Subject: Walking exoskeleton for home use

Hello,

We equip homes for people with a spinal cord injury and need a self-balancing powered walking exoskeleton. The first client wants to stand and walk about her flat with both hands free, without crutches or a frame. A trained companion walks behind her. We expect to take 50 a year, each fitted to one wearer.

It must carry a wearer of 100 kg on dry, level indoor floors at 0.2 m/s or more, for four hours on a charge. Our chargers and test gear are for 48 V. Empty, it should weigh no more than 80 kg, for our van's lift.

The client measures 411 mm from hip to knee and 376 mm from knee to ankle. A technician must be able to reset either length by up to 50 mm more for a later wearer. Her doors are 800 mm wide and 2,050 mm high. Between the kitchen units she has 650 mm, up to 900 mm above the floor. She must sit down on, and rise from, a backless stool 450 mm high with a seat 350 mm wide.

She steers with her right hand. The companion must be able to steady the machine and stop it from behind. If power fails, it must let her down slowly, neither dropping nor locking her. No fault may push a joint past these limits: hip 20 degrees back, 125 forward, 25 in, 30 out and 20 turned either way; knee 2 past straight and 125 bent; ankle 35 up, 25 down and 15 tilted either way. It will be assessed to IEC 80601-2-78.

We understand that you have machining, sheet metal, welding, casting, moulding, printing, sewing and electronics assembly, in house or at regular suppliers, and the usual trade sources for drives, bearings and fasteners.

Kind regards

The designer's answer:

**What the legs must lift**

Rising from the stool is the hardest case for the knees. About 150 kg of wearer and machine sits above them. Half of that is 735 N, and with its centre 0.27 m behind the knee each knee gives 735 × 0.27 = 198 N m. Standing on one leg loads the hip sideways instead; I estimate 190 N m there.

**Six driven axes a leg**

With only hip and knee driven, the wearer needs crutches to keep her balance, and the brief wants her hands free. To place a flat foot anywhere and shift weight over it, each leg needs six axes: hip abduction, rotation and flexion, knee, ankle pitch and ankle tilt. That makes twelve drives.

The rotation axis stands 200 mm behind the hip, since the wearer fills the space in front of it. The price is that 15 degrees of turn moves the leg's frame 200 × sin 15 = 52 mm sideways, which the controller must allow for.

**A strong drive in a thin leg**

Eight joints (abduction, flexion, knee, ankle pitch) get a size 25 hollow strain wave unit of 87 N m rated and 217 N m peak. A motor in line behind it, with brake and encoder, would make each leg about 32 mm thicker. The width over the legs would then be 644 mm, leaving 3 mm a side between the kitchen units. So the motor stands beside its reducer, 98.8 mm away, and drives it by a 9 mm toothed belt. The width is 580 mm.

The ratio is 121 × 60/50 = 145. At 70 percent efficiency the peak asks 217/(145 × 0.7) = 2.1 N m of a motor that gives 3.5. The fastest joints turn at 170 degrees a second, which is 4,110 rpm at a motor wound for 4,200.

Hip rotation and ankle tilt need less torque and have depth behind hip and heel. They get a size 20 unit, 120 N m peak, with the motor in line.

**Where the reducer's bearing is too small**

On one leg about 1.85 kN passes through the foot, some 0.26 m from the hip's rotation axis, so the tilting moment is about 480 N m. A size 20 unit's own bearing takes about 187 N m. A separate crossed roller bearing, 80 x 120 x 16, therefore carries the leg: 2 × 480/0.099 m is 9.7 kN, and with the axial share about 10.5 kN against a static rating of 42.1 kN. The heel has a bolted one, 55 x 120 x 15.

Two stiff bearings on one axis would fight, so the unit passes only torque, through a slotted spring steel disc 0.76 mm thick.

**Sinking slowly, and never too far**

A brake that locks would leave the wearer hanging, and no brake would drop her. Each large drive has a spring-applied brake of 0.6 N m, which slips at 0.6 × 145 = 87 N m at the joint, plus the reducer's friction. Once her weight lies well over 0.12 m behind the knees (735 × 0.12 = 88 N m), they slip, and the shorted motor phases damp the fall. With straighter legs they hold. The small drives have shorted phases only.

Software limits alone don't cover a faulty drive. Every axis has metal stops: a lugged ring under the reducer's flange screws, and a lug on the output side that swings between its lugs. Most stand one degree past the working range.

**A frame of milled plate**

The leg links are 7075-T6, milled from plate. At 50 machines a year castings would need patterns, and their seats would still have to be bored. In each drive link the seats of reducer, stator and front motor bearing are bored in one set-up, so the belt's axes stay parallel. One carrier serves both thighs and both shanks.

For the length setting, the two halves of a limb overlap and are clamped by four M6 screws. Friction alone would hold about 4 × 13 kN × 0.15 × 26 mm = 200 N m, short of the drive's peak, so the faces have teeth at 7 mm pitch.

Links are screwed to the reducer outputs, with two hardened 5 mm dowels behind the screws for shocks.

The back is two uprights of 25.4 mm square bar with laser-cut plates in 6061-T6. Hoop, rear handle and armrests are bent steel tube.

**Feet that feel the load**

Balance needs the centre of pressure, so four 2 kN load cells stand between a sole plate and a foot plate. Wearer and machine together press about 1.9 kN, nearly all that one cell right under the load is rated for; footfall adds to that, so stronger cells must be chosen. The sole is 381 by 150 mm, with a rubber cushion and tread. That leaves 310 mm between heel pad and toe rim, enough for a shoe of EU size 45: a last of 45 × 6.67 = 300 mm, and some 10 mm of sole beyond it. A sole of 330 mm would leave only 259 mm.

**Covers and harness**

The 35 covers are sintered from PA12 powder with 2.5 mm walls. Moulds for so many shapes don't suit 50 sets. The long leg covers are parted to fit the powder bed. Trunk, thighs and feet are held by padded straps with quick-release buckles, and a padded shell stands before each shin. The right armrest has a joystick and three buttons. Both armrests swing up 15 degrees so that the thighs pass beneath.

**Power and cables**

A 46.8 V, 14 Ah battery holds 655 Wh. One power cable and one fieldbus cable run down each leg from board to board, through fixed tubes in the hollow reducers, so bending joints don't pull on loops outside. Each joint has its own drive board. As drawn, the stop button on the back opens the contactor's coil circuit directly, without software, and the brakes close.

**Assembly and service**

Stators and bearings go into the links first, then rotors, caps, brakes, reducers with their stop rings, belts and boards. Back frame, electrics and armrests go onto the pelvis plate, and the links are then joined from there down, with cables and covers fitted on the way. The trunk's covers and straps and the rear handle come last. Each joint is run to both stops when it is zeroed. The knee and ankle caps come off alone, to reach the lower pulleys; a new belt needs the outer cover and the cable bridge off as well, and the bridge's two cables unplugged.

**Check against the brief**

- Hands free, 100 kg: missed as yet, since the program's stride asks too much of the standing knee. The knees' 198 N m and the hip's 190 N m, with at least 6/150 = 4 percent more for the new bearings, leave only 5 to 9 percent below the 217 N m peak on estimated masses, so rising must be worked out with weighed parts and a further lean forward. The hip's recurs at each step, far above the rated 87 N m, so the gait's average load and motor heat must be worked out too. A knee bent 34 degrees with the shank leaning 22, as in the program's stride, would need 1.85 kN × 0.376 m × sin 22 = 260 N m on one leg, so the machine must straighten it before lifting the other foot. With the shank leaning only 15 degrees, the knee is 376 × sin 15 = 97 mm ahead of the ankle and needs 1.85 kN × 0.097 m = 180 N m.
- 0.2 m/s: missed as drawn: a step of some 0.33 m takes 2 × 0.9 s, which is 0.18 m/s. Moves of 0.7 s give 0.24, at 44/0.7 = 63 of the knee's 170 degrees a second; to be tested.
- Four hours: to be tested; the battery allows 655/4 = 164 W on average. Eight brakes take 56 W of it, computer and contactor 17. The drives' draw must be worked out against the 91 W left, and the battery sized to it.
- 48 V: open. The 46.8 V pack is full at 13 × 4.2 = 54.6 V, and the buyer must be asked whether the chargers end there.
- 80 kg: missed. I estimate 90 kg: 28 for the trunk and 31 for each leg. The separate bearings and their housings at hip rotation and heel are part of that. The six still to be added, some 6 × 1 = 6 kg without housings, and the reserve battery come on top. The buyer must be asked whether one leg may travel apart; the rest weighs 90 - 31 = 59 kg, plus its share of these.
- Lengths: met. The thigh sets 63 mm longer and the shank 70 mm. The long covers must be printed anew and longer cables fitted.
- Doors: met standing, at 658 mm over the arm trays and under 1,900 mm high; about 2,000 mm at the longest setting. Walking leaves 71 mm a side, and her weight must shift 245 - 122 = 123 to reach the middle of a foot, or 48 to reach its inner edge. That leaves little margin, so the feet must tread closer, and the gait there is to be tested.
- Kitchen, 650 mm: 580 mm with the feet straight ahead, and at least 580 + 2 × 22.5 = 625 mm with the new bearings at hip and knee. Walking is missed: 12 mm a side are left, and her weight must shift at least 123 - 75 = 48. Closer feet and thinner legs must be worked out. Turned-out feet widen it further, so the gait there is to be tested.
- Stool: to be tested. The hip housings stand 406 mm apart, either side of the seat. The thigh shells lie under her thighs from 170 mm ahead of the hips, so she must sit near the front edge. The armrests must be lifted first.
- Steering by the right hand: met.
- Companion: met with both feet down and nearly straight legs, with a padded handle and the stop button on the back; missed on one leg, where the hip's 190 N m makes its brake slip and she sags sideways. The button must first have the foot set down; a hard-wired timer then cuts the drives. That stop is to be tested.
- Power failure: missed with nearly straight legs, which the brakes hold; slow sinking from bent knees is to be tested. A reserve battery, which the stop button cuts too, must set down any lifted foot and lower her under power.
- Joint limits: the angles are met; a stop struck at full speed, with a faulty drive still pushing, is to be worked out, then tested. The stops are at 16 back, 111 forward, 21 in, 26 out and 16 turned at the hip; 1 past straight and 111 at the knee; 31 up, 21 down and 13 tilted at the ankle.
- IEC 80601-2-78: to be tested.

One weak spot remains. The hip flexion reducer's own bearing sees about 400 N m on one leg, far above the some 258 N m allowed in running, and those of the knee and abduction reducers see about 300 N m. The next size is 147 mm across and doesn't fit the 124 mm hip cover. A separate bolted bearing must carry each of these six joints, as at the heel: 2 × 400/0.085 m is 9.4 kN, and with the radial share about 11 kN, against a static rating of 29.5 kN. With its disc it takes at least 22.5 of the 35 mm a side that the kitchen leaves at hip and knee; the covers must widen a few millimetres round its 120 mm, and the legs get heavier.

These changes aren't yet in the model that follows. Next:

1. Choose the six bearings and the load cells, and redraw the legs round them, as thin as they allow.
2. Size the reserve battery; try it and the timed stop with a dummy, on one foot and on straight legs.
3. Give the stride closer feet, quicker moves and a standing knee of 20 degrees or less, which carries the hips about 22 mm higher than at 34 degrees.
4. Settle the van's lift and the chargers with the buyer.

All four hold up its release.

design.py (build123d, millimetres) builds the pieces and their assembly, and ends with product, the parts list, where each made piece names the folder of its shop programs. Its other words: bodies: what moves as one, the first standing still; joins: how the copies of a body hold; joints: a tree, each at 0 in the pose drawn; stops: copies that meet at the end of a range; couples: gears, screws, belts and cables; cables: drawn only; order: each copy with the way it comes from, and how far; show: about six seconds of the product at work; bends: pressed aside as the other moves; carries: the load of its use; yearly: how many are made in a year; spec: the ratings, loads, sizes and flows of such a product; drives: what moves each axis; tools: tool points with their payload; balances: it walks, flies, swims or balances. Part 1 of 5:

FILE: design.py
import functools
import math
from collections import defaultdict
from contextlib import contextmanager
from types import SimpleNamespace as Sizes

from build123d import *


LEFT, RIGHT = 1, -1  # the wearer's sides
SIDES = {LEFT: "left", RIGHT: "right"}
CUT = Mode.SUBTRACT

# Skeleton. The trunk's origin lies between the hips: x to the wearer's left, y to the rear, z up.
LEG_X = 245  # middle plane of a leg housing
SPREAD_X, SPREAD_Z = 70, 29  # abduction axis
SWIVEL_X, SWIVEL_Y = 210, 200  # hip rotation axis
THIGH, SHANK = 411, 376  # as set for this wearer; this thigh arm sets from 404 to 474, and arms and covers are made to length for 390 to 495
ANKLE_Z, FOOT_IN = 140, 122  # ankle axis over the floor; middle of the foot inboard of the leg
TILT, TILT_Y, TILT_Z = 30, 100, 125  # slope of the ankle's second axis, and its flange behind the heel
RANGES = {"hip abduction": (-15, 25), "hip rotation": (-15, 15), "hip flexion": (-15, 110), "knee": (0, 110), "ankle pitch": (-20, 30), "ankle tilt": (-12, 12)}
SPEEDS = {"hip abduction": 65, "hip rotation": 60, "hip flexion": 170, "knee": 170, "ankle pitch": 100, "ankle tilt": 60}

HIP_Z, TURN, LEAN, STOOP = 908, -3, 6, 6
LEG_RAKE = 2
STANCE = {LEFT: (-4.8, 7.5), RIGHT: (0, 3.5)}

# Standard parts
CLEAR = {2.5: 2.9, 3: 3.4, 4: 4.5, 5: 5.5, 6: 6.6, 8: 9}  # ISO 273 clearance holes
COARSE_M4 = 4.8  # ISO 273 coarse, where the screws of a printed cover stand far apart
PITCH = {2.5: 0.45, 3: 0.5, 4: 0.7, 5: 0.8, 6: 1, 8: 1.25}
CAP_HEAD = {2.5: (4.5, 2), 3: (5.5, 2.5), 4: (7, 3), 5: (8.5, 4), 6: (10, 5), 8: (13, 6)}  # ISO 4762: diameter, key
BUTTON_HEAD = {3: (5.7, 1.65, 2), 4: (7.6, 2.2, 2.5), 5: (9.5, 2.75, 3)}  # ISO 7380: diameter, height, key
WASHERS = {4: (4.3, 12, 1), 5: (5.3, 15, 1.2)}  # ISO 7093: bore, diameter, thickness
PLAIN_WASHER = (5.3, 10, 1)  # ISO 7089
BUSH_HOLE, BUSH_FLATS, BUSH_PANEL, BUSH_HEAD, BUSH_HEAD_T, BUSH_LENGTH = 8, 7.3, 1.6, 11, 4.8, 12  # strain relief bushing
TIE_W = 2.5  # cable tie
LEAD_IN, SLIP = 0.4, 0.04  # chamfer of a seat; play of a pilot or a bonded seat

# Hollow strain wave units, sizes 25 and 20: z runs along the joint from the flange's seat toward the output
LARGE = Sizes(od=115, flange=9, pcd=102, flange_m=4, body=90, depth=27.5, out=21, face=76, out_pcd=57, out_bolts=12, clock=90, bore=29, shaft=35, stub=42,
              stub_pcd=35.5, end=-33.5, pilot=40, dowel=(33, -15), ratio=120, rated=87, peak=217)
SMALL = Sizes(od=95, flange=8, pcd=84, flange_m=3, body=74, depth=25.5, out=19, face=62, out_pcd=46, out_bolts=8, clock=22.5, bore=21, shaft=26, stub=34,
              stub_pcd=27.5, end=-31.5, pilot=25, dowel=(21, 0), ratio=160, rated=52, peak=120)
FLANGE_BOLTS, OUT_THREAD, IN_THREAD = 12, 6, 4.5
PILOT_DEPTH = 2  # the pilot in the output face differs from maker to maker
# Two dowels, ISO 8734, take the shocks that the screws of an output can't hold; the units are ordered with their holes, at the radius and angle of "dowel"
HARDENED_DOWEL_PIN_D = 5  # diameter, m6
HARDENED_DOWEL_PIN_L = 16  # length over all
HARDENED_DOWEL_PIN_C = 0.8  # length of the lead chamfer, 15 degrees
DOWEL_OUT = 7  # it stands that far out of its link
DOWEL_SEAT, DOWEL_HOLE = 4.98, 5.1  # pressed into the link; in the output, the play takes up the scatter of their spacing

# Frameless motors 70 x 18 and 70 x 10
STATOR, STATOR_BORE, WINDING, WINDING_H, ROTOR, ROTOR_BORE = 70, 51, 66, 5, 49.8, 40
LONG_STACK, SHORT_STACK = 18, 10

# Large drive: the motor stands beside its reducer, toward +y, and drives it by an HTD 3M belt of 122 teeth
CARRIER = LARGE.depth  # thickness of a link that carries the drive
MOTOR_Y, STACK_Z = 98.8, -19.5
BEARING_ID, BEARING_OD, BEARING_W, BEARING_LIP = 10, 19, 5, 16  # 6800
BEARING_SEAT, JOURNAL = 18.99, 10.01  # M7 and m5
FRONT_BEARING_Z, REAR_BEARING_Z = -26.5, 2.5
SHAFT_Z, BRAKE_SHAFT, FLAT = (-39, 22), 8, 1
CAP_R, CAP_H, CAP_EARS = 38, 8.5, 41
BRAKE_R, BRAKE_H, BRAKE_BOLTS, ENCODER_FOOT = 24, 14, 20.5, 2
BELT_PITCH, BELT_W, BELT_T, BELT_Z, BELT_LAND = 3, 9, 1.2, -34, 0.38
MOTOR_TEETH, INPUT_TEETH, GROOVE_D, GROOVE_SINK = 50, 60, 1.9, 0.35
PULLEY_Z, PULLEY_WEB = (-38.5, -28.5), 4
IDLER, IDLER_D, IDLER_W, ECCENTRIC = (25.8, 52), 22, 6, 1.5  # bearing 6900 on an eccentric
BRIDGE_Y, BRIDGE_Z, BRIDGE_HALF, BRIDGE_FLOOR = (17, 126), (-46.3, -40.3), 7.5, 1  # it carries the cables over the pulleys
BRIDGE_BOLTS, BRIDGE_SEAT, BRIDGE_TIE = ((0, 51), (0, 59)), -38, 40
READER_AT, READER_R, READER_BOLTS = 32.5, 63.5, 7
RING_ID, RING_OD, RING_H = 93, 103, 3.5
LINER_OD, LINER_ID, LINER_END = 27, 24, -36.5
BOARD_D, BOARD_HOLE, BOARD_T, BOARD_BOLTS, BOARD_Z = 68, 22, 1.6, 30, -7
PAD_T, LUG_H = 1, 0.8  # the board stands on lugs, and squeezes its thermal pad by a fifth
SOCKETS = {"power in": (27.5, 90), "power out": (27.5, 270), "bus in": (27, 56), "bus out": (27, 304), "phases": (22.5, 180), "brake": (28, 25),
           "motor encoder": (19.5, 30), "joint encoder": (19.5, 330)}  # radius, angle

# Small drive: the motor lies in line with its reducer, in a can
RING_T, RING_R, TAB_W, TAB_BOLTS, TAB_SEAT = 20, 50.5, 80, (-32, -14, 14, 32), 3
HIP_TAB, TAB_PLAY = 69, 0.3  # a tab seats on its end face, and has play across its pocket
CAN_FLANGE, CAN_R, CAN_STACK_Z, CAN_END, CAN_HOLE = 8, 39.5, -42, -52, 46
HUB_WEB, HUB_END, DUAL_T = -35.5, -50, 5
SLEEVE_OD, SLEEVE_ID = 19.5, 17

# A crossed roller bearing before each small unit carries the leg or the foot; the unit gives only torque, through a spring steel disc
HIP_BEARING = Sizes(bore=80, od=120, width=16, pitch=99, roller=6.1)  # split outer ring; both rings are clamped
HEEL_BEARING = Sizes(bore=55, od=120, width=15, pitch=85, roller=6, bolts=8, inner_pcd=65, outer_pcd=105, head=9.5, sink=5.4)  # both rings are screwed on
ROLLER_GAP, SQUEEZE, SPIGOT_H = 0.25, 0.1, 3  # the seat of a clamped ring is that much shorter than the ring
COUPLING_Z = 26.5  # the face that the disc is screwed to
DISC_T, DISC_R, DISC_HUB, DISC_SLOT, DISC_SWING, DISC_BOLTS, DISC_HOLE = 0.76, 37.5, 27, 1.5, 35, 4, 5.3
DISC_Z = COUPLING_Z - PLAIN_WASHER[2] - DISC_T
HUB_LIP_R, HUB_LIP_T, HUB_BOLT_R, HUB_BOLTS = 46, 5, 34, 8
HIP_BEARING_Z = COUPLING_Z + HUB_LIP_T
HIP_FACE = HIP_BEARING_Z + HIP_BEARING.width
HOUSING_R, HOUSING_Z, HOUSING_STEP, HOUSING_EASE, SHOULDER_BORE = 68, 18.5, 37, 4, 106
RETAINER_T, RETAINER_NOSE, RETAINER_BOLT_R, RETAINER_BOLTS = 6, 1.5, 64, 16
RETAINER_Z = HIP_FACE + RETAINER_NOSE
HIP_TAB_T, HIP_TAB_BOLTS = 36, [(x, y) for x in TAB_BOLTS for y in (-11, 11)]
ANKLE_RING_R, ANKLE_RING_Z, ANKLE_TAB_BOLTS = 62, (9.5, 33.5), [(x, 0) for x in TAB_BOLTS]
HEEL_SPACER_R, HEEL_SPACER_T, HEEL_SPACER_BORE, HEEL_CLOCK = 38, 11, 20, 22.5
HEEL_FACE = COUPLING_Z + HEEL_BEARING.width + HEEL_SPACER_T

# Links
ARM_Z, ARM_TOP, ARM_HEAD, ARM_HALF = 20, 31, 52, 36  # a link on a large output: underside, top, radius of the head, half width
NECK_RISE = 5  # the thigh arm's head and neck are that much thicker: they carry the trunk over one leg
SUNK_Z, GROOVE_Z, GROOVE_W, ARM_BORE = 26, 24.3, 12, 30
NOSE, LEDGE_Z, POCKET_HALF, SLOT_HALF = 112, 9, 29, 18
THIGH_ARM, SHANK_ARM, CUFF_DOWN, BAR_DOWN, EAR_X = 248, 220, 222, 105, 39
TAIL, CARRIER_HALF, LEG_BOARD = 288, 43, (0, 182)
TOOTH_PITCH, TOOTH_H, TOOTH_W, TOOTH_GROOVE, PAD_TEETH, ARM_BASE = 7, 1.5, 3.45, 3.55, 7, 0.2  # the length setting
CLAMP_Y, CLAMP_BOLTS, CLAMP_SIZE = TAIL - 35, (14.5, 10.5), (54, 42, 12)
LEG_POSTS, TAIL_POST, CHEEK_BOLTS = ((-37, 146), (37, 146)), (0, 280), ((-43, 0), (43, 0))
HIP_BOARD, HIP_POSTS, HIP_END, HIP_TOP = (-82, 200), ((-48, 104), (-73, 138)), 258, -42
HIP_THROAT, HIP_LEADS = (-139, 96), ((-26, 125), (-60, 122), (-86, 129), (-94, 165))  # the hollow behind the thigh; the way of the motor's leads
SHELF_Z = SMALL.out - HIP_FACE
SHELF_BOSS, SHELF_PLATE, SHELF_T, SHELF_LEG, SHELF_BOLTS, SHELF_SEAT, SHELF_GRIP = 12, 23.5, 57.5, (38, 55), (24.5, 46.5), 2, 6
SPREAD_REACH, SPREAD_TOP = SWIVEL_X - SPREAD_X, 36
SPREAD_COVER_BOLTS, HOOD_BOLTS = ((78, -24), (78, 24)), ((SPREAD_REACH, -19), (SPREAD_REACH, 19))
MOTOR_LEAN = 15  # the abduction motors lean toward each other
PELVIS_Y = SWIVEL_Y + HIP_TAB - TAB_SEAT - ARM_Z  # rear face of the pelvis plate
PELVIS_HALF, PELVIS_TOP, PELVIS_BOARD = 95, 292, (37, 205)
BELT_BOLTS, IMU_Z, IMU_BOLTS = ((-80, 160), (80, 160), (0, 58)), 172, 14
ANKLE_LID_BOLTS, HEEL_BOLTS = ((-22, 72), (22, 72)), ((60, -25), (60, 25))

# End stops keep every joint inside what the wearer's joints can do. A ring lies under the screws of each reducer's flange,
# and a lug of the next link swings between the ring's lugs
OVERTRAVEL, ADDUCTION_STOP = 1, -21  # a stop lies that many degrees past the range; inward, the abduction arms meet theirs at that angle
STOP_FLOOR, STOP_PLAY, STOP_LUG_H = 1, 0.5, 5  # under a screw's head; round what swings; height of a lug's flank
STOP_LUG_R, STOP_END, STOP_LUG_END = RING_OD / 2 + STOP_PLAY, 7, 5  # a large ring ends that many degrees past its last screw, and its lug that many before it
LONG_STOP, SHORT_STOP = Sizes(screws=7, flanks=(-65, 75)), Sizes(screws=5, flanks=(-35, 35))  # the flanks count from the middle screw
STOP_AT = {"hip abduction": {LEFT: 135, RIGHT: -135}, "hip flexion": {LEFT: 165, RIGHT: -165}, "knee": {LEFT: 135, RIGHT: -105},
           "ankle pitch": {LEFT: 135, RIGHT: -75}}  # the middle screw, from the encoder's reader
SPREAD_LUG, THIGH_LUG, SHANK_LUG = (-11.5, 11.5), (-6.5, 6.5), (-31.5, -3.5)  # flanks, from the arm's middle line
ANKLE_LUG = {LEFT: (-1.5, 16.5), RIGHT: (3.5, 21.5)}  # flanks, under the horizontal
SPACER_LUG, SPACER_LUG_R, SPACER_LUG_ROOT = (20, 50), 46.5, 7.5  # flanks, tip and root radius; a small drive has each lug twice, half a turn apart
SMALL_LUG_ARC, SMALL_LUG_TOP = 30, 23.5

# Covers of the legs, in the frame of the large drive at their lower end, x forward
WALL, GAP, SEAM = 2.5, 1.5, 0.5
OUTER_Z, INNER_Z, PARTING_Z = -50, 34, 16.5
MIDDLE_Z = (OUTER_Z + INNER_Z) / 2
DRUM, CHEEK, CHEEK_X, LIP_DOWN = 62, 67, 4, 4
ANKLE_SEAM, ANKLE_SWELL, LAP, ANKLE_CAP_BOLTS = 90, 3, 10, ((-41, 71), (41, 71))
POST_R, POST_BORE = 6, 8.6
INNER_END = 24  # an inner cover ends short of its axis, so that it comes off with the next link in place
KNEE_SEAM, CHEEK_SEAM = 30, 50  # the long covers are parted to fit the powder bed
NECK_ROOM, NECK_EDGE = 6, 4.5  # the thigh's covers swell over the arm's neck, behind the hip pad
KNEE_CAP_BOLTS, INNER_BOLTS = ((-47, -19), (47, -19)), ((-24, 62), (24, 62))
HOOD_R, HOOD_TOP, HOOD_DEEP, HEEL_R, HEEL_END = 54, 105, 49, 54, -85
HEEL_BEVEL, HOUSING_WINDOW = (40, 14, 10), -20  # the heel cover clears the floor, and the hip cover the bearing's housing
THIGH_SWEEP, NOSE_NOTCH = 106 - RANGES["hip flexion"][0], 22  # slope of the wall under the hip, and half the notch in it
HIP_TIP, WAIST_TIP = 50, 56  # the walls of hip cover and pelvis cover end there, at their full thickness

# Foot: its origin is on the floor under the ankle
TOE_Y, HEEL_Y, FOOT_HALF = -266, 115, 75
TREAD_T, CUSHION_T, SOLE_Z, SOLE_FLOOR = 5, 4, (9, 25), 12.5
CELL_D, CELL_Z, CELLS = 30, (17, 26.5), ((-40, -206), (40, -206), (-40, 35), (40, 35))
PLATE_TOP, INSOLE_Z, HEAD_SINK = 39, 34, 0.6
BRACKET_Y, BRACKET_HALF, BRACKET_T, BRACKET_BOLTS = (62, 104), HEEL_SPACER_R, 16, ((-22, 71), (22, 71), (-22, 96), (22, 96))
CUP_Z, CUP_BOLT_Z, CUP_BOLTS = 114, 55, 9
STRAP_BOLT_Z, TOE_STRAP_Y, ANKLE_STRAP_Y, ANKLE_STRAP_LEAN = 33, -125, 8, 32
FOOT_LEAD, AMPLIFIER_Y, AMPLIFIER_BOLTS = (45, 72), -50, 24

# Back
POST_X, POST, POST_Z = 80, 25.4, (226, 885)  # uprights of 1 inch square bar
POST_REAR = PELVIS_Y - CARRIER
POST_FRONT = POST_REAR - POST
PLATE_T = 6.35
PLATE_REAR = POST_REAR + PLATE_T
POST_BOLTS = Sizes(pelvis=(240, 280), back=(343, 660), vest=(440, 620), head=(725, 790), hoop=(825, 851))
BACK_Y, BACK_Z, BACK_HALF, BACK_SEAM, SHOULDER_Z = (152, 304), (320, 697), 252, 189, 660
BACK_BOLTS = Sizes(front=((-150, 375), (150, 375), (-140, 630), (140, 630)), rear=((-165, 410), (165, 410), (-165, 632), (165, 632)), pod=((208, 480), (214, 615)))
WAIST_Y, WAIST_TOP = (POST_FRONT - 10, PELVIS_Y + 37), 319
HEAD_HALF, HEAD_Z, HEAD_FRONT, HEAD_REAR, HEAD_BOLTS = 128, (699, 903), 128, 236, ((-40, 720), (40, 720), (0, 865))
PAD_Y = 128  # face of the back pad
LIGHT_X, LIGHT_Z, LIGHT_W = 184, (497, 624), 6
HOOP_D, HOOP_WALL, HOOP_BEND, HOOP_FOAM, HOOP_X, HOOP_Z = 22.225, 1.5, 56, 31, 148, (812, 864)
HOOP_Y = POST_REAR - POST / 2
HOOP = ((HOOP_X, HOOP_Y, HOOP_Z[0]), (HOOP_X, HOOP_Y, 920), (209, -160, 909))
HANDLE_X, HANDLE_Z, HANDLE_OUT, HANDLE_POST, HANDLE_SPIGOT, HANDLE_PIN = 168, 450, 82, 19.05, 18.7, 13  # the companion's handle
HANDLE = ((HANDLE_X, BACK_Y[1] + 1, HANDLE_Z), (HANDLE_X, BACK_Y[1] + HANDLE_OUT, HANDLE_Z))
REST_D, REST_WALL, REST_BEND, REST_Z = 25.4, 3, 56, 265
REST_LIFT = 15  # an armrest swings up that far, so that the thigh passes under it
SADDLE_X, SADDLE_W, SADDLE_H, SADDLE_BORE, SADDLE_BOLTS, SADDLE_EAR = (14, 66), 20, 15.5, 25.7, 19, 11
LEVER_X, LEVER_T, LEVER_HUB, LEVER_SINK, LEVER_NOSE = 36, 9.53, 18, 5, (14, 24)
LUG_SIZE, LUG_BOLTS = (40, 20, 6.35), 12
REST_Y, LUG_TOP = PELVIS_Y + SADDLE_H, REST_D / 2 + LUG_SIZE[2]
ARMREST = ((SADDLE_X[0] - SADDLE_W / 2, REST_Y, REST_Z), (150, REST_Y, REST_Z), (302, 35, 169), (302, -388, 127))
TRAY_Y, TRAY_L, TRAY_T, TRAY_BOLTS, TRAY_IN, TRAY_OUT, GRIP_D, GRIP_L = 275, 180, 3.04, 55, 66, 24, 38, 120
POD_X, POD_Y, POD_Z, POD_HALF, POD_BOLTS, STICK_Y = 60, (40, 170), (0, 42, 48), 38, (133, 160), 105
POD_WALL, POD_LEAD, LEAD_TIES = 5, (46, 144), (195, 375)
POD_SCREWS, POD_BUTTONS = ((60, 50), (60, 160)), ((42, 66), (60, 66), (78, 66))
BATTERY, BATTERY_Z, BATTERY_BOLTS = (250, 150, 70), 424, (134, 55)
COMPUTER_AT, COMPUTER_BOLTS = (-92, 575), (46, 42)
POWER_AT, POWER_SIZE, POWER_BOLTS, POWER_LIFT = (96, 560), (110, 100), (50, 45), 8
CONTACTOR_AT, CONTACTOR_BOLTS, RESISTOR_AT, RESISTOR_BOLTS = (0, 535), 26, (0, 590), 31
PANEL_Z, PANEL = 645, {"Stop button": (0, 22), "Main switch": (-55, 19), "Charging socket": (55, 19)}  # x and thread
POWER_SOCKETS = {"battery": (8, -39), "contactor": (-42, -24), "left leg": (-28, 42), "right leg": (-2, 42), "resistor": (-47, 14), "charger": (32, -43),
                 "computer": (49, 4), "coil": (49, -10), "stop": (49, -24), "switch": (49, 30)}
MAIN_CABLE, POWER_CABLE, BUS_CABLE, PHASE_CABLE, STICK_CABLE, THIN_CABLE, LEAD = 7, 5, 4, 4, 3.8, 2.5, 1.2

# Harness as worn
WEB, WEB_T, NARROW_WEB, QUILT_T = 38, 2, 25, 5
BUCKLE_L, BUCKLE_T, BUCKLE_GAP = 42, 7, 5  # the straps end that far from a buckle's middle
SHOULDER_AT, SHOULDER_ROLL, CHEST_Y, CHEST_Z = (100, 640), {LEFT: 2, RIGHT: 24}, -100, 437
WAIST_Z, WAIST_BUCKLES = 92, (152, 102)
CUFF_X, CUFF_Y, CUFF_R, CUFF_INNER, CUFF_PAD, SHELL_T = 67, 88, 68, 224, 8, 3.04
CUFF_ARM, CUFF_ROOT, CUFF_BOLTS, CUFF_REAR_BOLT = (12, 22), 10.5, (-4, 12), 146
SHIN_Y, SHIN_PAD, SHIN_X, BAR, SHIN_BOLTS = -78, 10, 136, (13, 22), 22
SHIN_RISE = {LEFT: 42, RIGHT: 16}  # how far the middle of each pad is set over its bar
HIP_PLATE_Z, HIP_PAD = INNER_Z + NECK_RISE + 3.2, (165, 140, 30)


# Geometry

def polar(r, angle, x=0, y=0):
    return x + r * math.cos(math.radians(angle)), y + r * math.sin(math.radians(angle))


def circle_of(r, count, start=0, x=0, y=0):
    return [polar(r, start + 360 * k / count, x, y) for k in range(count)]


def four(dx, dy, x=0, y=0):
    return [(x + i * dx, y + j * dy) for i, j in ((1, 1), (-1, 1), (-1, -1), (1, -1))]


def both(spots):
    """Spots and their mirror images across x = 0, in one anticlockwise round."""
    return [*spots, *((-x, *rest) for x, *rest in reversed(spots))]


def frame(origin=(0, 0, 0), z=(0, 0, 1), x=None, y=None):
    return Plane(origin, Vector(y).cross(Vector(z)) if y else x, z).location


FLIP = Rot(0, 180, 0)
FRONT = frame(z=(0, -1, 0), x=(1, 0, 0))  # sketches in x and height; z runs forward


def wrap(circles, inset=0):
    """The face inside a band laid anticlockwise round circles (x, y, radius); a negative radius is a hollow bend."""
    rounds = [(x, y, r - inset) for x, y, r in circles]
    normals = [math.degrees(math.atan2(b[1] - a[1], b[0] - a[0]) - math.acos((a[2] - b[2]) / math.dist(a[:2], b[:2])))
               for a, b in zip(rounds, rounds[1:] + rounds[:1])]
    edges = []
    for k, (x, y, r) in enumerate(rounds):
        before, after, (u, v, q) = normals[k - 1], normals[k], rounds[(k + 1) % len(rounds)]
        swing = (after - before) % 360 if r > 0 else -((before - after) % 360)
        if r:
            edges.append(Edge.make_three_point_arc(*(polar(r, before + swing * f, x, y) for f in (0, 0.5, 1))))
        edges.append(Edge.make_line(polar(r, after, x, y), polar(q, after, u, v)))
    return Face(Wire(edges))


def oblong(x0, x1, y0, y1, r=0):
    return wrap([(x1 - r, y1 - r, r), (x0 + r, y1 - r, r), (x0 + r, y0 + r, r), (x1 - r, y0 + r, r)])


def disc(r, x=0, y=0):
    return Pos(x, y) * Face(Wire.make_circle(r))


def polygon(*corners):
    return Face(Wire.make_polygon(corners))


def sector(inner, outer, start, end):
    """The part of a ring between two angles."""
    arcs = [Edge.make_three_point_arc(*(polar(r, angle) for angle in (a, (a + b) / 2, b))) for r, a, b in ((outer, start, end), (inner, end, start))]
    return Face(Wire([arcs[0], Edge.make_line(arcs[0] @ 1, arcs[1] @ 0), arcs[1], Edge.make_line(arcs[1] @ 1, arcs[0] @ 0)]))


# Features

def pad(sketches, z0, z1, on=Location(), mode=Mode.ADD):
    """Extrudes sketches from one height to another."""
    faces = [on * Pos(0, 0, z0) * f for f in (sketches if isinstance(sketches, list) else [sketches])]
    return extrude(faces, z1 - z0, dir=Plane(on).z_dir, mode=mode)


def pocket(sketches, z0, z1, on=Location()):
    pad(sketches, z0, z1, on, CUT)


def bosses(spots, r, z0, z1, on=Location()):
    pad([disc(r, *spot) for spot in spots], z0, z1, on)


def holes(spots, d, z0, z1, on=Location()):
    pocket([disc(d / 2, *spot) for spot in spots], z0, z1, on)


def turned(profile, on=Location(), mode=Mode.ADD):
    """Revolves a profile of (radius, z) about z."""
    revolve(on * polygon(*((r, 0, z) for r, z in profile)), Axis(on.position, Plane(on).z_dir), mode=mode)


def seat(d, mouth, floor, on=Location()):
    """A fitted bore with a lead-in at its mouth."""
    turned([(0, mouth), (d / 2 + LEAD_IN, mouth), (d / 2, mouth + math.copysign(LEAD_IN, floor - mouth)), (d / 2, floor), (0, floor)], on, CUT)


def cushion(circles, z0, z1, below, above, inset=0, on=Location()):
    """A solid on a wrapped outline with eased edges; each is (radius,), or (rise, run, blend) for a bevel with blended creases."""
    with BuildPart() as solid:
        pad(wrap(circles, inset), z0 + inset, z1 - inset)
        for side, edge in ((0, below), (-1, above)):
            face = solid.faces().sort_by(Axis.Z)[side]
            if len(edge) == 1:
                fillet(face.edges(), edge[0] - inset)
            elif edge:
                level, ease = face.center().Z, 1 - inset * 0.6 / edge[0]
                chamfer(face.edges(), edge[1] * ease, edge[0] * ease, reference=face)
                creases = [e for e in solid.edges() if e.bounding_box().size.Z < 0.01 and abs(e.center().Z - level) < edge[0] + 0.1]
                fillet(creases, edge[2] - inset)
    return on * solid.part


def pipe(corners, radius, d, wall, trim=0):
    """A tube bent through corners; trim leaves off that many straights and bends at each end."""
    with BuildPart() as tube:
        with BuildLine() as line:
            FilletPolyline(*corners, radius=radius)
        edges = line.wire().order_edges()
        path = Wire(edges[trim:len(edges) - trim])
        with BuildSketch(Plane(path @ 0, z_dir=path % 0)):
            Circle(d / 2)
            Circle(d / 2 - wall, mode=CUT)
        sweep(path=path)
    return tube.part


def mirrored(piece):
    with BuildPart() as twin:
        add(mirror(piece, Plane.YZ, mode=Mode.PRIVATE))
    return twin.part


# Straps, pads and shells of even thickness follow a course: straights and bends in one plane.

def course(*corners):
    """Runs (x, y, heading, length, curvature) through corners (x, y, radius)."""
    headings = [math.atan2(b[1] - a[1], b[0] - a[0]) for a, b in zip(corners, corners[1:])]
    runs, (x, y) = [], corners[0][:2]
    for k, heading in enumerate(headings):
        u, v, *radius = corners[k + 1]
        swing = math.remainder(headings[k + 1] - heading, math.tau) if radius else 0
        back = radius[0] * abs(math.tan(swing / 2)) if radius else 0
        runs.append((x, y, heading, math.dist((x, y), (u, v)) - back, 0))
        if radius:
            runs.append((*polar(-back, math.degrees(heading), u, v), heading, radius[0] * abs(swing), math.copysign(1 / radius[0], swing)))
            x, y = polar(back, math.degrees(heading + swing), u, v)
    return runs


def along(runs, mark, lift=0):
    """The frame at a mark of a course (2.5 is halfway along its third run): x along it, z to its right, lifted that way."""
    k = min(int(mark), len(runs) - 1)
    x, y, heading, length, bend = runs[k]
    s = (mark - k) * length
    x, y = polar(2 * math.sin(s * bend / 2) / bend if bend else s, math.degrees(heading + s * bend / 2), x, y)
    heading = math.degrees(heading + s * bend)
    return frame(polar(lift, heading - 90, x, y), z=polar(1, heading - 90), x=polar(1, heading))


def mark_of(runs, k, x, y):
    """The mark on straight k that lies abreast of a point."""
    u, v, heading, length, _ = runs[k]
    return k + ((x - u) * math.cos(heading) + (y - v) * math.sin(heading)) / length


def Band(runs, start, end, lift, thick, width, corner=0, bores=()):
    """A strip between two marks of a course; bores are (mark, offset across, diameter)."""
    return Sizes(runs=runs, marks=[start, *range(int(start) + 1, math.ceil(end)), end], lift=lift, thick=thick, width=width, corner=corner, bores=bores)


def strip(band):
    def face_of(lift):
        spots = [[along(band.runs, a + (b - a) * f, lift).position for f in (0, 0.5, 1)] for a, b in zip(band.marks, band.marks[1:])]
        return [Edge.make_three_point_arc(*p) if band.runs[int(a)][4] else Edge.make_line(p[0], p[2]) for a, p in zip(band.marks, spots)]

    inner, outer = face_of(band.lift), face_of(band.lift + band.thick)
    ends = [Edge.make_line(inner[0] @ 0, outer[0] @ 0), Edge.make_line(inner[-1] @ 1, outer[-1] @ 1)]
    with BuildPart() as piece:
        pad(Face(Wire([*inner, *outer, *ends])), -band.width / 2, band.width / 2)
        if band.corner:
            fillet([e for e in piece.edges() if abs(e.length - band.thick) < 1e-4], band.corner)
        for mark, across, d in band.bores:
            holes([(0, across)], d, -1, band.thick + 1, along(band.runs, mark, band.lift))
    return piece.part


def flat(sketch, thick, bores=()):
    """A piece cut from sheet; bores are (spots, diameter)."""
    with BuildPart() as piece:
        pad(sketch, 0, thick)
        for spots, d in bores:
            holes(spots, d, 0, thick)
    return piece.part


# Screws, washers, bearings and cable fittings

def socket_screw(d, length, button=False):
    head, high, key = BUTTON_HEAD[d] if button else (CAP_HEAD[d][0], d, CAP_HEAD[d][1])
    crown = [(head / 2, 0.15 * high), (0.42 * head, 0.6 * high), (0.27 * head, high)] if button else [(head / 2, 0.9 * high), (head / 2 - 0.1 * d, high)]
    with BuildPart() as screw:
        turned([(0, -length), (d / 2, -length), (d / 2, 0), (head / 2, 0), *crown, (0, high)])
        pocket(polygon(*circle_of(key / math.sqrt(3), 6)), 0.4 * high, high)
    return screw.part


def make_cap_screw(d, length):
    return socket_screw(d, length)


def make_button_screw(d, length):
    return socket_screw(d, length, button=True)


def make_sunk_screw():
    with BuildPart() as screw:  # ISO 10642 M5 x 12
        turned([(0, -12), (2.5, -12), (2.5, -3.1), (5.6, 0), (0, 0)])
        pocket(polygon(*circle_of(1.73, 6)), -1.9, 0)
    return screw.part


def make_set_screw():
    with BuildPart() as screw:  # ISO 4026 M4 x 12
        bosses([(0, 0)], 2, -12, 0)
        pocket(polygon(*circle_of(1.15, 6)), -2.5, 0)
    return screw.part


def make_pod_screw():
    with BuildPart() as screw:  # pan head, 2.9 x 13, for plastics
        turned([(0, -13), (1.45, -13), (1.45, 0), (2.8, 0), (2.8, 1.2), (1.8, 2.2), (0, 2.2)])
    return screw.part


def make_hardened_dowel_pin_pin():
    with BuildPart() as pin:
        with Locations((0, 0, HARDENED_DOWEL_PIN_C)):
            Cylinder(HARDENED_DOWEL_PIN_D / 2, HARDENED_DOWEL_PIN_L - HARDENED_DOWEL_PIN_C, align=(Align.CENTER, Align.CENTER, Align.MIN))
        fillet(pin.edges().sort_by(Axis.Z)[-1], 0.08 * HARDENED_DOWEL_PIN_D)  # the end that is struck
        Cone(HARDENED_DOWEL_PIN_D / 2 - HARDENED_DOWEL_PIN_C * math.tan(math.radians(15)), HARDENED_DOWEL_PIN_D / 2, HARDENED_DOWEL_PIN_C, align=(Align.CENTER, Align.CENTER, Align.MIN))  # the lead
    return pin.part


def ring(inner, outer, z0, z1):
    with BuildPart() as piece:
        turned([(inner / 2, z0), (outer / 2, z0), (outer / 2, z1), (inner / 2, z1)])
    return piece.part


def make_small_washer():
    return ring(*WASHERS[4][:2], 0, WASHERS[4][2])


def make_large_washer():
    return ring(*WASHERS[5][:2], 0, WASHERS[5][2])


def make_plain_washer():
    return ring(*PLAIN_WASHER[:2], 0, PLAIN_WASHER[2])


def cable_tie(bundle):
    """Drawn shut round circles (x, y, radius), with its head underneath."""
    low = min(y - r for _, y, r in bundle)
    with BuildPart() as tie:
        pad(wrap(bundle, -1) - wrap(bundle), -TIE_W / 2, TIE_W / 2)
        pad(oblong(-2.5, 2.5, low - 4.2, low - 0.6, 0.5), -2.35, 2.35)
    return tie.part


def make_bridge_tie():
    half = (BRIDGE_Z[1] - BRIDGE_Z[0]) / 2
    return cable_tie([(x, y, 0) for x, y in four(BRIDGE_HALF, half, y=half)])


def make_armrest_tie():
    return cable_tie([(0, 0, REST_D / 2), ((REST_D + STICK_CABLE) / 2, 0, STICK_CABLE / 2)])


def make_strain_relief_bushing():
    tail, corner = BUSH_LENGTH - BUSH_HEAD_T, STICK_CABLE / 2 - 0.01
    with BuildPart() as bushing:
        Cylinder(BUSH_HOLE / 2 - 0.1, BUSH_PANEL + 0.1, align=(Align.CENTER, Align.CENTER, Align.MAX))
        with Locations((0, 0, -tail)):
            Cone(BUSH_HOLE / 2 - 0.9, BUSH_HOLE / 2 + 0.5, tail - BUSH_PANEL - 0.1, align=(Align.CENTER, Align.CENTER, Align.MIN))  # snaps behind the panel
        Box(2 * BUSH_HOLE, BUSH_FLATS - 0.2, 2 * BUSH_LENGTH, mode=Mode.INTERSECT)
        with BuildSketch():
            Circle(BUSH_HEAD / 2)
            Rectangle(BUSH_HEAD, BUSH_FLATS + 2.4, mode=Mode.INTERSECT)
        extrude(amount=BUSH_HEAD_T)
        fillet(bushing.faces().sort_by(Axis.Z)[-1].edges(), 0.8)
        with BuildSketch(Plane.XY.offset(-tail)):
            RectangleRounded(STICK_CABLE, STICK_CABLE, corner)
        extrude(amount=BUSH_LENGTH, mode=CUT)
        for y, z in ((0.5, -tail), (-0.5, -0.35 * tail), (0.5, 0.4 * BUSH_HEAD_T)):
            with BuildSketch(Plane.XY.offset(z)):
                with Locations((0, y)):
                    RectangleRounded(STICK_CABLE, STICK_CABLE, corner)
            extrude(amount=0.4 * tail, mode=CUT)  # what stays between are the ridges that bend and grip the cord
        with Locations((0, 0, -tail)):
            Box(2 * BUSH_HOLE, 0.3, tail, align=(Align.CENTER, Align.CENTER, Align.MIN), mode=CUT)  # split between the halves
        Box(BUSH_HEAD, 0.3, BUSH_HEAD_T, align=(Align.MAX, Align.CENTER, Align.MIN), mode=CUT)  # the other side of the head is the hinge
    return bushing.part


def bush_hole(wall, on):
    """The hole for a bushing in a wall under z = 0, thinned from inside."""
    pocket(disc(BUSH_HOLE / 2) & oblong(-9, 9, -BUSH_FLATS / 2, BUSH_FLATS / 2), -wall, 0, on)
    holes([(0, 0)], BUSH_HOLE + 5, -wall, -BUSH_PANEL, on)


def make_spacer():
    with BuildPart() as spacer:
        pad(polygon(*circle_of(3.1, 6)), 0, POWER_LIFT)
        holes([(0, 0)], 3.2, 0, POWER_LIFT)
    return spacer.part


def make_bearing_inner_ring():
    return ring(BEARING_ID, 12.9, 0, BEARING_W)


def make_bearing_outer_ring():
    return ring(13.4, BEARING_OD, 0, BEARING_W)


def make_idler_bearing():
    return ring(BEARING_ID, IDLER_D, 0, IDLER_W)


def roller_track(bearing, gap):
    r, half, middle = bearing.pitch / 2 + gap, bearing.roller / math.sqrt(2), bearing.width / 2
    return [(r, middle - half), (r + half, middle), (r, middle + half)]


def crossed_roller_outer(bearing):
    r, lip, top, c = bearing.od / 2, bearing.pitch / 2 + ROLLER_GAP, bearing.width, bearing.width / 20
    return [(lip, 0), (r - c, 0), (r, c), (r, top - c), (r - c, top), (lip, top), *reversed(roller_track(bearing, ROLLER_GAP))]


def crossed_roller_inner(bearing):
    r, lip, top, c = bearing.bore / 2, bearing.pitch / 2 - ROLLER_GAP, bearing.width, bearing.width / 20
    low, crest, high = roller_track(bearing, 0)
    return [(r + c, 0), (lip, 0), (lip, low[1]), low, crest, high, (lip, high[1]), (lip, top), (r + c, top), (r, top - c), (r, c)]


def make_hip_bearing_outer_ring():
    r, middle = HIP_BEARING.od / 2, HIP_BEARING.width / 2
    with BuildPart() as race:
        turned(crossed_roller_outer(HIP_BEARING))
        pocket(disc(r + 1) - disc(r - 0.4), middle - 0.3, middle + 0.3)  # the split
    return race.part


def make_hip_bearing_inner_ring():
    with BuildPart() as race:
        turned(crossed_roller_inner(HIP_BEARING))
    return race.part


def heel_outer_bolts():
    return circle_of(HEEL_BEARING.outer_pcd / 2, HEEL_BEARING.bolts)


def heel_inner_bolts(start=0):
    return circle_of(HEEL_BEARING.inner_pcd / 2, HEEL_BEARING.bolts, start)


def make_heel_bearing_outer_ring():
    top = HEEL_BEARING.width
    with BuildPart() as race:
        turned(crossed_roller_outer(HEEL_BEARING))
        holes(heel_outer_bolts(), CLEAR[5], 0, top)
        holes(heel_outer_bolts(), HEEL_BEARING.head, top - HEEL_BEARING.sink, top)
    return race.part


def make_heel_bearing_inner_ring():
    with BuildPart() as race:
        turned(crossed_roller_inner(HEEL_BEARING))
        holes(heel_inner_bolts(), 5, 0, HEEL_BEARING.width)
    return race.part


# Strain wave units

def flange_bolts(unit):
    return circle_of(unit.pcd / 2, FLANGE_BOLTS, 180 / FLANGE_BOLTS)


def output_bolts(unit):
    return circle_of(unit.out_pcd / 2, unit.out_bolts, unit.clock)


def dowel_spots(unit):
    return both([polar(*unit.dowel)])


def dowel_seats(unit, mouth, floor, on=Location()):
    """Reamed holes in the link that is screwed to an output."""
    for spot in dowel_spots(unit):
        seat(DOWEL_SEAT, mouth, floor, on * Pos(spot))


def input_bolts(unit, count=3):
    """Every second one of the six threads has a screw."""
    return circle_of(unit.stub_pcd / 2, count)


def reducer_housing(unit):
    """Flexspline, input cover and the outer ring of the crossed roller bearing."""
    body, top, well, bore = unit.body / 2, unit.out - 2.5, unit.face / 2 + 0.45, unit.shaft / 2 + 0.45
    with BuildPart() as case:
        turned([(bore, -unit.depth), (body - 0.8, -unit.depth), (body, 0.8 - unit.depth), (body, 0), (unit.od / 2, 0), (unit.od / 2, unit.flange),
                (body, unit.flange), (body, top), (well, top), (well, 2), (bore, 2)])
        holes(flange_bolts(unit), unit.flange_m + 0.5, 0, unit.flange)
    return case.part


def reducer_output(unit):
    """Circular spline on the inner ring of the crossed roller bearing."""
    face, bore, floor = unit.face / 2, unit.shaft / 2 + 0.45, unit.out - PILOT_DEPTH
    with BuildPart() as output:
        turned([(bore, 2.3), (face, 2.3), (face, unit.out - 0.4), (face - 0.4, unit.out), (unit.pilot / 2, unit.out), (unit.pilot / 2, floor),
                (unit.bore / 2, floor), (unit.bore / 2, floor - 2), (bore, floor - 2)])
        holes(output_bolts(unit), 4, unit.out - OUT_THREAD - 2, unit.out)
        for spot in dowel_spots(unit):
            seat(DOWEL_HOLE, unit.out, unit.out - DOWEL_OUT - 1.5, Pos(spot))
    return output.part


def reducer_input(unit):
    """Hollow shaft with the wave generator."""
    neck, top = -unit.depth - 0.4, unit.out - PILOT_DEPTH - 2.5
    with BuildPart() as shaft:
        turned([(unit.bore / 2, unit.end), (unit.stub / 2, unit.end), (unit.stub / 2, neck), (unit.shaft / 2, neck), (unit.shaft / 2, top), (unit.bore / 2, top)])
        holes(input_bolts(unit, 6), 3, unit.end, neck)
    return shaft.part

def make_large_reducer_housing():
    return reducer_housing(LARGE)


def make_large_reducer_output():
    return reducer_output(LARGE)


def make_large_reducer_input():
    return reducer_input(LARGE)


def make_small_reducer_housing():
    return reducer_housing(SMALL)


def make_small_reducer_output():
    return reducer_output(SMALL)


def make_small_reducer_input():
    return reducer_input(SMALL)


# Motors, brake and encoders

def stator(stack):
    with BuildPart() as core:
        turned([(STATOR_BORE / 2, 0), (STATOR / 2, 0), (STATOR / 2, stack), (STATOR_BORE / 2, stack)])
        for z, way in ((0, -1), (stack, 1)):  # potted end windings
            turned([(STATOR_BORE / 2 + 1.3, z), (WINDING / 2, z), (WINDING / 2, z + way * 3.5), (WINDING / 2 - 1.5, z + way * WINDING_H),
                    (STATOR_BORE / 2 + 1.3, z + way * WINDING_H)])
    return core.part


def make_long_stator():
    return stator(LONG_STACK)


def make_short_stator():
    return stator(SHORT_STACK)


def make_long_rotor():
    return ring(ROTOR_BORE, ROTOR, -2, LONG_STACK + 2)


def make_short_rotor():
    return ring(ROTOR_BORE, ROTOR, -2, SHORT_STACK + 2)


def brake_bolts():
    return circle_of(BRAKE_BOLTS, 3, 30)


def make_brake_body():
    with BuildPart() as coil:
        turned([(16, 0), (BRAKE_R, 0), (BRAKE_R, BRAKE_H), (7, BRAKE_H), (7, 4.5), (16, 4.5)])
        holes(brake_bolts(), CLEAR[3], 0, BRAKE_H)
    return coil.part


def make_brake_disc():
    with BuildPart() as lining:
        turned([(0, 1), (15.5, 1), (15.5, 4), (6.5, 4), (6.5, 9), (0, 9)])
        pocket(disc(BRAKE_SHAFT / 2) & oblong(-9, 9, -9, BRAKE_SHAFT / 2 - FLAT + SLIP), 0, 9)
    return lining.part


def make_motor_encoder():
    with BuildPart() as sensor:
        turned([(5, 0), (BRAKE_R, 0), (BRAKE_R, ENCODER_FOOT), (15, ENCODER_FOOT), (15, 6.5), (0, 6.5), (0, 3), (5, 3)])
        holes(brake_bolts(), CLEAR[3], 0, ENCODER_FOOT)
    return sensor.part


def make_encoder_magnet():
    return flat(disc(3), 2.5)


def make_joint_encoder_ring():
    return ring(RING_ID, RING_OD, ARM_Z - RING_H, ARM_Z)


def reader_bolts():
    return [(READER_R, -READER_BOLTS), (READER_R, READER_BOLTS)]


def make_joint_encoder_reader():
    top = ARM_Z - RING_H - 0.5
    with BuildPart() as head:
        pad(oblong(READER_R - 4, READER_R + 3.5, -10, 10, 2), 0, 4)
        pad(oblong(READER_R - 4, READER_R + 3.5, -4, 4), 4, top)
        pad(oblong(RING_ID / 2, READER_R, -4, 4), LARGE.flange + 2, top)
        holes(reader_bolts(), CLEAR[2.5], 0, 4)
    return head.part


def board_bolts():
    return circle_of(BOARD_BOLTS, 3)


def make_dual_encoder_reader():
    with BuildPart() as reader:
        turned([(CAN_HOLE / 2, 0), (BOARD_D / 2, 0), (BOARD_D / 2, DUAL_T), (BOARD_HOLE / 2, DUAL_T), (BOARD_HOLE / 2, 0.6), (CAN_HOLE / 2, 0.6)])
        holes(board_bolts(), CLEAR[3], 0, DUAL_T)
        holes([polar(BOARD_BOLTS, 180)], 6.5, 0, DUAL_T)
    return reader.part


def make_dual_encoder_rotor_ring():
    return ring(35, 44, CAN_END, HUB_END)


def make_dual_encoder_output_ring():
    return ring(SLEEVE_OD + SLIP, 31, CAN_END, HUB_END + 2)


# Made pieces of the large drive

def motor_shaft_profile():
    (start, end), journal, nose, drum, c = SHAFT_Z, JOURNAL / 2, BRAKE_SHAFT / 2 - SLIP / 2, (ROTOR_BORE - SLIP) / 2, LEAD_IN
    front, collar = FRONT_BEARING_Z + BEARING_W, STACK_Z + LONG_STACK + 2
    stub, step = (BEARING_ID - SLIP / 2) / 2, FRONT_BEARING_Z - 1  # the pulley slides on
    return [(0, start), (stub - c, start), (stub, start + c), (stub, step - c), (journal, step), (journal, front), (6.2, front), (6.2, front + 1),
            (drum - c, front + 1), (drum, front + 1 + c), (drum, collar), (21, collar), (21, collar + 1),
            (6.2, collar + 1), (6.2, REAR_BEARING_Z), (journal, REAR_BEARING_Z), (journal, CAP_H - c), (journal - c, CAP_H), (nose, CAP_H), (nose, end - c),
            (nose - c, end), (0, end)]


def shaft_flats():
    """Height over the axis, from, to: for the pulley's set screw and for the brake's hub."""
    return [(BEARING_ID / 2 - FLAT, SHAFT_Z[0], PULLEY_Z[1] - 1), (BRAKE_SHAFT / 2 - FLAT, CAP_H + 0.5, SHAFT_Z[1])]


def make_motor_shaft():
    with BuildPart() as shaft:
        turned(motor_shaft_profile())
        for y, z0, z1 in shaft_flats():
            pocket(oblong(-9, 9, y, 9), z0, z1)
    return shaft.part


def cap_bolts():
    return circle_of(CAP_EARS, 4, 45)


PHASE_HOLE = (0, 29.5)


def make_motor_cap():
    outline = [c for a in range(45, 360, 90) for c in ((*polar(47, a - 15), -8), (*polar(CAP_EARS, a), 4.5), (*polar(47, a + 15), -8), (0, 0, CAP_R))]
    with BuildPart() as cap:
        pad(wrap(outline), 0, CAP_H)
        bosses([(0, 0)], (STATOR - SLIP) / 2, -1.4, 0)  # pilot in the stator's seat
        holes([(0, 0)], WINDING + 1, -1.4, 1.9)
        pocket(disc(WINDING / 2 + 0.5) - disc(STATOR_BORE / 2 + 0.5), 0, 4)  # room for the end windings
        seat(BEARING_SEAT, 1.9, REAR_BEARING_Z + BEARING_W + 0.2)  # the front bearing locates the shaft
        holes([(0, 0)], BEARING_LIP, 0, CAP_H)
        holes(cap_bolts(), CLEAR[3], 0, CAP_H)
        holes(brake_bolts(), 3, 0, CAP_H)
        holes([PHASE_HOLE], 6.5, 0, CAP_H)
    return cap.part


def pulley_radius(teeth):
    return teeth * BELT_PITCH / math.tau - BELT_LAND


def make_motor_pulley():
    r, half = pulley_radius(MOTOR_TEETH), BELT_W / 2 + 0.4
    with BuildPart() as pulley:
        bosses([(0, 0)], r, -half, half)
        holes(circle_of(r - GROOVE_SINK, MOTOR_TEETH), GROOVE_D, -half, half)
        for way in (-1, 1):
            bosses([(0, 0)], r + 2.5, way * half, way * (half + 0.8))
        holes([(0, 0)], BEARING_ID, -9, 9)
        holes([(0, 0)], 4, 0, r + 1, Rot(-90, 0, 0))
    return pulley.part


def make_input_pulley():
    r = pulley_radius(INPUT_TEETH)
    with BuildPart() as pulley:
        bosses([(0, 0)], r, *PULLEY_Z)
        holes(circle_of(r - GROOVE_SINK, INPUT_TEETH), GROOVE_D, *PULLEY_Z)  # HTD 3M
        seat(LARGE.stub, PULLEY_Z[1], LARGE.end)
        holes([(0, 0)], LARGE.bore, *PULLEY_Z)
        holes([(0, 0)], LARGE.stub + 2, PULLEY_Z[0], LARGE.end - PULLEY_WEB)
        holes(input_bolts(LARGE), CLEAR[3], *PULLEY_Z)
    return pulley.part


def make_timing_belt():
    run = [(0, 0, pulley_radius(INPUT_TEETH)), (*IDLER, -IDLER_D / 2 - BELT_T), (0, MOTOR_Y, pulley_radius(MOTOR_TEETH))]
    with BuildPart() as belt:
        pad(wrap(run, -BELT_T), -BELT_W / 2, BELT_W / 2)
        pocket(wrap(run), -BELT_W / 2, BELT_W / 2)
    return belt.part


IDLER_FOOT = -BELT_Z - CARRIER - IDLER_W / 2
IDLER_TOP = IDLER_FOOT + IDLER_W + 0.2


def make_tensioner_eccentric():
    with BuildPart() as eccentric:
        pad(polygon(*circle_of(13 / math.sqrt(3), 6)), 0, IDLER_FOOT - 0.5)  # for a 13 mm spanner
        bosses([(0, 0)], 6.2, IDLER_FOOT - 0.5, IDLER_FOOT)
        bosses([(0, 0)], JOURNAL / 2, IDLER_FOOT, IDLER_TOP)
        holes([(0, ECCENTRIC)], CLEAR[4], 0, IDLER_TOP)
    return eccentric.part


def make_cable_bridge():
    (start, end), (top, under), inner = BRIDGE_Y, BRIDGE_Z, BRIDGE_HALF - 2
    with BuildPart() as bridge:
        pad(oblong(-BRIDGE_HALF, BRIDGE_HALF, start, end), top, under)
        pad(oblong(-BRIDGE_HALF, BRIDGE_HALF, BRIDGE_BOLTS[0][1] - 4, BRIDGE_BOLTS[1][1] + 4), under, -CARRIER)  # it stands inside the belt
        pocket(oblong(-inner, inner, start, end), top, under - BRIDGE_FLOOR)
        holes(BRIDGE_BOLTS, CLEAR[3], top, -CARRIER)
        holes(BRIDGE_BOLTS, 6, top, BRIDGE_SEAT)
    return bridge.part


def tube_profile(unit, outer, inner, end, tight, spigot=0):
    """A fixed tube in the spinning hollow shaft, with a collar in the output's pilot."""
    collar, floor, top, c = (unit.pilot + tight) / 2, unit.out - PILOT_DEPTH, unit.out + spigot, LEAD_IN
    return [(inner / 2 + c, end), (outer / 2 - c, end), (outer / 2, end + c), (outer / 2, floor), (collar - c, floor), (collar, floor + c), (collar, top - c),
            (collar - c, top), (inner / 2 + c, top), (inner / 2, top - c), (inner / 2, end + c)]


LINER = tube_profile(LARGE, LINER_OD, LINER_ID, LINER_END, 2 * SLIP)  # pressed in, and shut in by the next link
SLEEVE = tube_profile(SMALL, SLEEVE_OD, SLEEVE_ID, CAN_END, -SLIP, PILOT_DEPTH)  # bonded in; its collar centres the coupling spacer


def make_cable_liner():
    with BuildPart() as liner:
        turned(LINER)
    return liner.part


BOARD_POCKET = BOARD_D + 3


def board_floor(inset=0):
    """The floor of a board's pocket, between its three lugs."""
    r, half = BOARD_POCKET / 2 - inset, 3 + inset
    floor = (disc(r) - [Rot(0, 0, a) * oblong(BOARD_BOLTS - half, BOARD_D, -half, half, half - 0.2) for a in (0, 120, 240)]).face()
    return floor.fillet_2d(3.5 - inset, [corner for corner in floor.vertices() if math.hypot(corner.X, corner.Y) > r - 0.1])


def make_thermal_pad():
    return flat(board_floor(1.5), PAD_T, [([(0, 0)], BOARD_HOLE)])


def make_drive_board():
    notch = oblong(-BOARD_D, 2.5 - BOARD_BOLTS, -2.5, 2.5, 2)  # for the leads of a motor under the board
    return flat(disc(BOARD_D / 2) - notch, BOARD_T, [([(0, 0)], BOARD_HOLE), (board_bolts(), 3.2)])


def make_power_board():
    w, h = POWER_SIZE
    return flat(oblong(-w / 2, w / 2, -h / 2, h / 2, 3), BOARD_T, [(four(*POWER_BOLTS), 3.2)])


# Made pieces of the small drive

def can_profile():
    top, spigot, floor, c = -RING_T, -SMALL.depth - 1.5, CAN_STACK_Z - WINDING_H - 0.5, LEAD_IN
    body, bore = SMALL.body / 2, (STATOR + SLIP) / 2
    return [(CAN_HOLE / 2, CAN_END), (CAN_R - 1, CAN_END), (CAN_R, CAN_END + 1), (CAN_R, top - CAN_FLANGE - 6), (SMALL.od / 2, top - CAN_FLANGE - 6),
            (SMALL.od / 2, top), (body + c, top), (body, top - c), (body, spigot),
            (bore + c, spigot), (bore, spigot - c), (bore, CAN_STACK_Z), (WINDING / 2 + 0.4, CAN_STACK_Z), (WINDING / 2 + 0.4, floor), (CAN_HOLE / 2, floor)]


def make_motor_can():
    with BuildPart() as can:
        turned(can_profile())
        holes(flange_bolts(SMALL), SMALL.flange_m, -RING_T - CAN_FLANGE - 1, -RING_T)
        holes([(-x, y) for x, y in board_bolts()], 3, CAN_END, CAN_STACK_Z)
        holes([(BOARD_BOLTS, 0)], 6.5, CAN_END, CAN_STACK_Z)  # phase leads
    return can.part


def hub_profile():
    top, drum, stop, c = SMALL.end + 3, (ROTOR_BORE - SLIP) / 2, CAN_STACK_Z - 2, LEAD_IN
    return [(17.5, HUB_END), (22, HUB_END), (22, stop), (drum, stop), (drum, top - c), (drum - c, top), (SMALL.stub / 2 + c, top), (SMALL.stub / 2, top - c),
            (SMALL.stub / 2, SMALL.end),
            (SMALL.bore / 2, SMALL.end), (SMALL.bore / 2, HUB_WEB), (17.5, HUB_WEB)]


def make_rotor_hub():
    with BuildPart() as hub:
        turned(hub_profile())
        holes(input_bolts(SMALL), CLEAR[3], HUB_WEB, SMALL.end)
    return hub.part


def make_cable_sleeve():
    with BuildPart() as sleeve:
        turned(SLEEVE)
    return sleeve.part


def make_coupling_spacer():
    with BuildPart() as spacer:
        with BuildSketch(Plane.XY.offset(SMALL.out)) as plan:
            Circle(DISC_HUB)
            with PolarLocations(0, 2):
                add(sector(SMALL.pilot / 2, SPACER_LUG_R, *SPACER_LUG))
            fillet([corner for corner in plan.vertices() if math.hypot(corner.X, corner.Y) < DISC_HUB + 1 and abs(corner.Y) > 1], SPACER_LUG_ROOT)
        extrude(amount=SMALL_LUG_TOP - SMALL.out)
        bosses([(0, 0)], DISC_HUB, SMALL_LUG_TOP, DISC_Z)
        seat(SMALL.pilot, SMALL.out, DISC_Z)
        holes(output_bolts(SMALL), CLEAR[4], SMALL.out, DISC_Z)
        dowel_seats(SMALL, SMALL.out, DISC_Z)
    return spacer.part


def disc_bolts():
    return circle_of(HEEL_BEARING.inner_pcd / 2, DISC_BOLTS)


def make_coupling_disc():
    """Its rim hangs on four bridges, halfway between its screws: stiff in torque, soft in tilt and end play."""
    slot = Edge.make_circle(DISC_HUB + DISC_SLOT / 2, start_angle=-DISC_SWING, end_angle=DISC_SWING)
    with BuildPart() as spring:
        with BuildSketch():
            Circle(DISC_R)
            with PolarLocations(0, DISC_BOLTS):
                SlotArc(slot, DISC_SLOT, mode=CUT)
        extrude(amount=DISC_T)
        holes([(0, 0)], SMALL.pilot, 0, DISC_T)
        holes(output_bolts(SMALL), CLEAR[4], 0, DISC_T)
        holes(disc_bolts() + dowel_spots(SMALL), DISC_HOLE, 0, DISC_T)
    return spring.part


def hip_hub_profile():
    bore, journal, top, c = HEEL_BEARING.bore / 2, (HIP_BEARING.bore - SLIP / 2) / 2, HIP_FACE - SQUEEZE, LEAD_IN
    return [(bore, COUPLING_Z), (HUB_LIP_R, COUPLING_Z), (HUB_LIP_R, HIP_BEARING_Z), (journal, HIP_BEARING_Z), (journal, top - c), (journal - c, top),
            (bore + c, top), (bore, top - c)]


def hub_bolts():
    return circle_of(HUB_BOLT_R, HUB_BOLTS, 180 / HUB_BOLTS)


def make_hip_bearing_hub():
    """It draws the bearing's inner ring down onto the shelf, and takes the same disc as the heel's bearing."""
    with BuildPart() as hub:
        turned(hip_hub_profile())
        holes(hub_bolts(), 6, HIP_FACE - 15, HIP_FACE)
        holes(disc_bolts(), 5, COUPLING_Z, COUPLING_Z + 10)
    return hub.part


def retainer_bolts():
    return circle_of(RETAINER_BOLT_R, RETAINER_BOLTS, 180 / RETAINER_BOLTS)


def make_hip_bearing_retainer():
    top = RETAINER_Z + RETAINER_T
    with BuildPart() as retainer:
        bosses([(0, 0)], HOUSING_R, RETAINER_Z, top)
        bosses([(0, 0)], HIP_BEARING.od / 2 - 0.1, HIP_FACE, RETAINER_Z)
        holes([(0, 0)], SHOULDER_BORE, HIP_FACE, top)
        holes(retainer_bolts(), CLEAR[4], RETAINER_Z, top)
    return retainer.part


def heel_spacer_profile():
    """One spigot stands in the bearing, the other in the heel bracket."""
    bore, large, small, c = HEEL_SPACER_BORE / 2, (HEEL_BEARING.bore - SLIP) / 2, (SMALL.pilot - SLIP) / 2, LEAD_IN
    top = HEEL_SPACER_T + SPIGOT_H
    return [(bore + c, -SPIGOT_H), (large - c, -SPIGOT_H), (large, c - SPIGOT_H), (large, 0), (HEEL_SPACER_R, 0), (HEEL_SPACER_R, HEEL_SPACER_T),
            (small, HEEL_SPACER_T), (small, top - c), (small - c, top), (bore + c, top), (bore, top - c), (bore, c - SPIGOT_H)]


def make_heel_spacer():
    with BuildPart() as spacer:
        turned(heel_spacer_profile())
        holes(heel_inner_bolts(), CLEAR[5], 0, HEEL_SPACER_T)
    return spacer.part


# End stops

def stop_bolts(count):
    """That many neighbouring screws of a large flange, the middle one toward +x."""
    return [polar(LARGE.pcd / 2, (k - count // 2) * 360 / FLANGE_BOLTS) for k in range(count)]


def stop_ring(unit, plan, lugs, top, bolts):
    """The heads of the flange's screws lie flush in it."""
    floor, d = unit.flange + STOP_FLOOR, unit.flange_m
    with BuildPart() as stop:
        pad(plan, unit.flange, floor + d)
        pad(lugs, floor + d, top)
        holes(bolts, CLEAR[d], unit.flange, floor)
        holes(bolts, CAP_HEAD[d][0] + 0.6, floor, top)
    return stop.part


def large_stop_ring(stop, side=LEFT):
    inner, outer, last = LARGE.body / 2 + STOP_PLAY, LARGE.od / 2 - STOP_PLAY, stop.screws // 2 * 360 / FLANGE_BOLTS
    low, high = sorted(side * flank for flank in stop.flanks)
    lugs = [sector(STOP_LUG_R, outer, STOP_LUG_END - last, low), sector(STOP_LUG_R, outer, high, last - STOP_LUG_END)]
    return stop_ring(LARGE, sector(inner, outer, -last - STOP_END, last + STOP_END), lugs, ARM_Z - STOP_PLAY, stop_bolts(stop.screws))
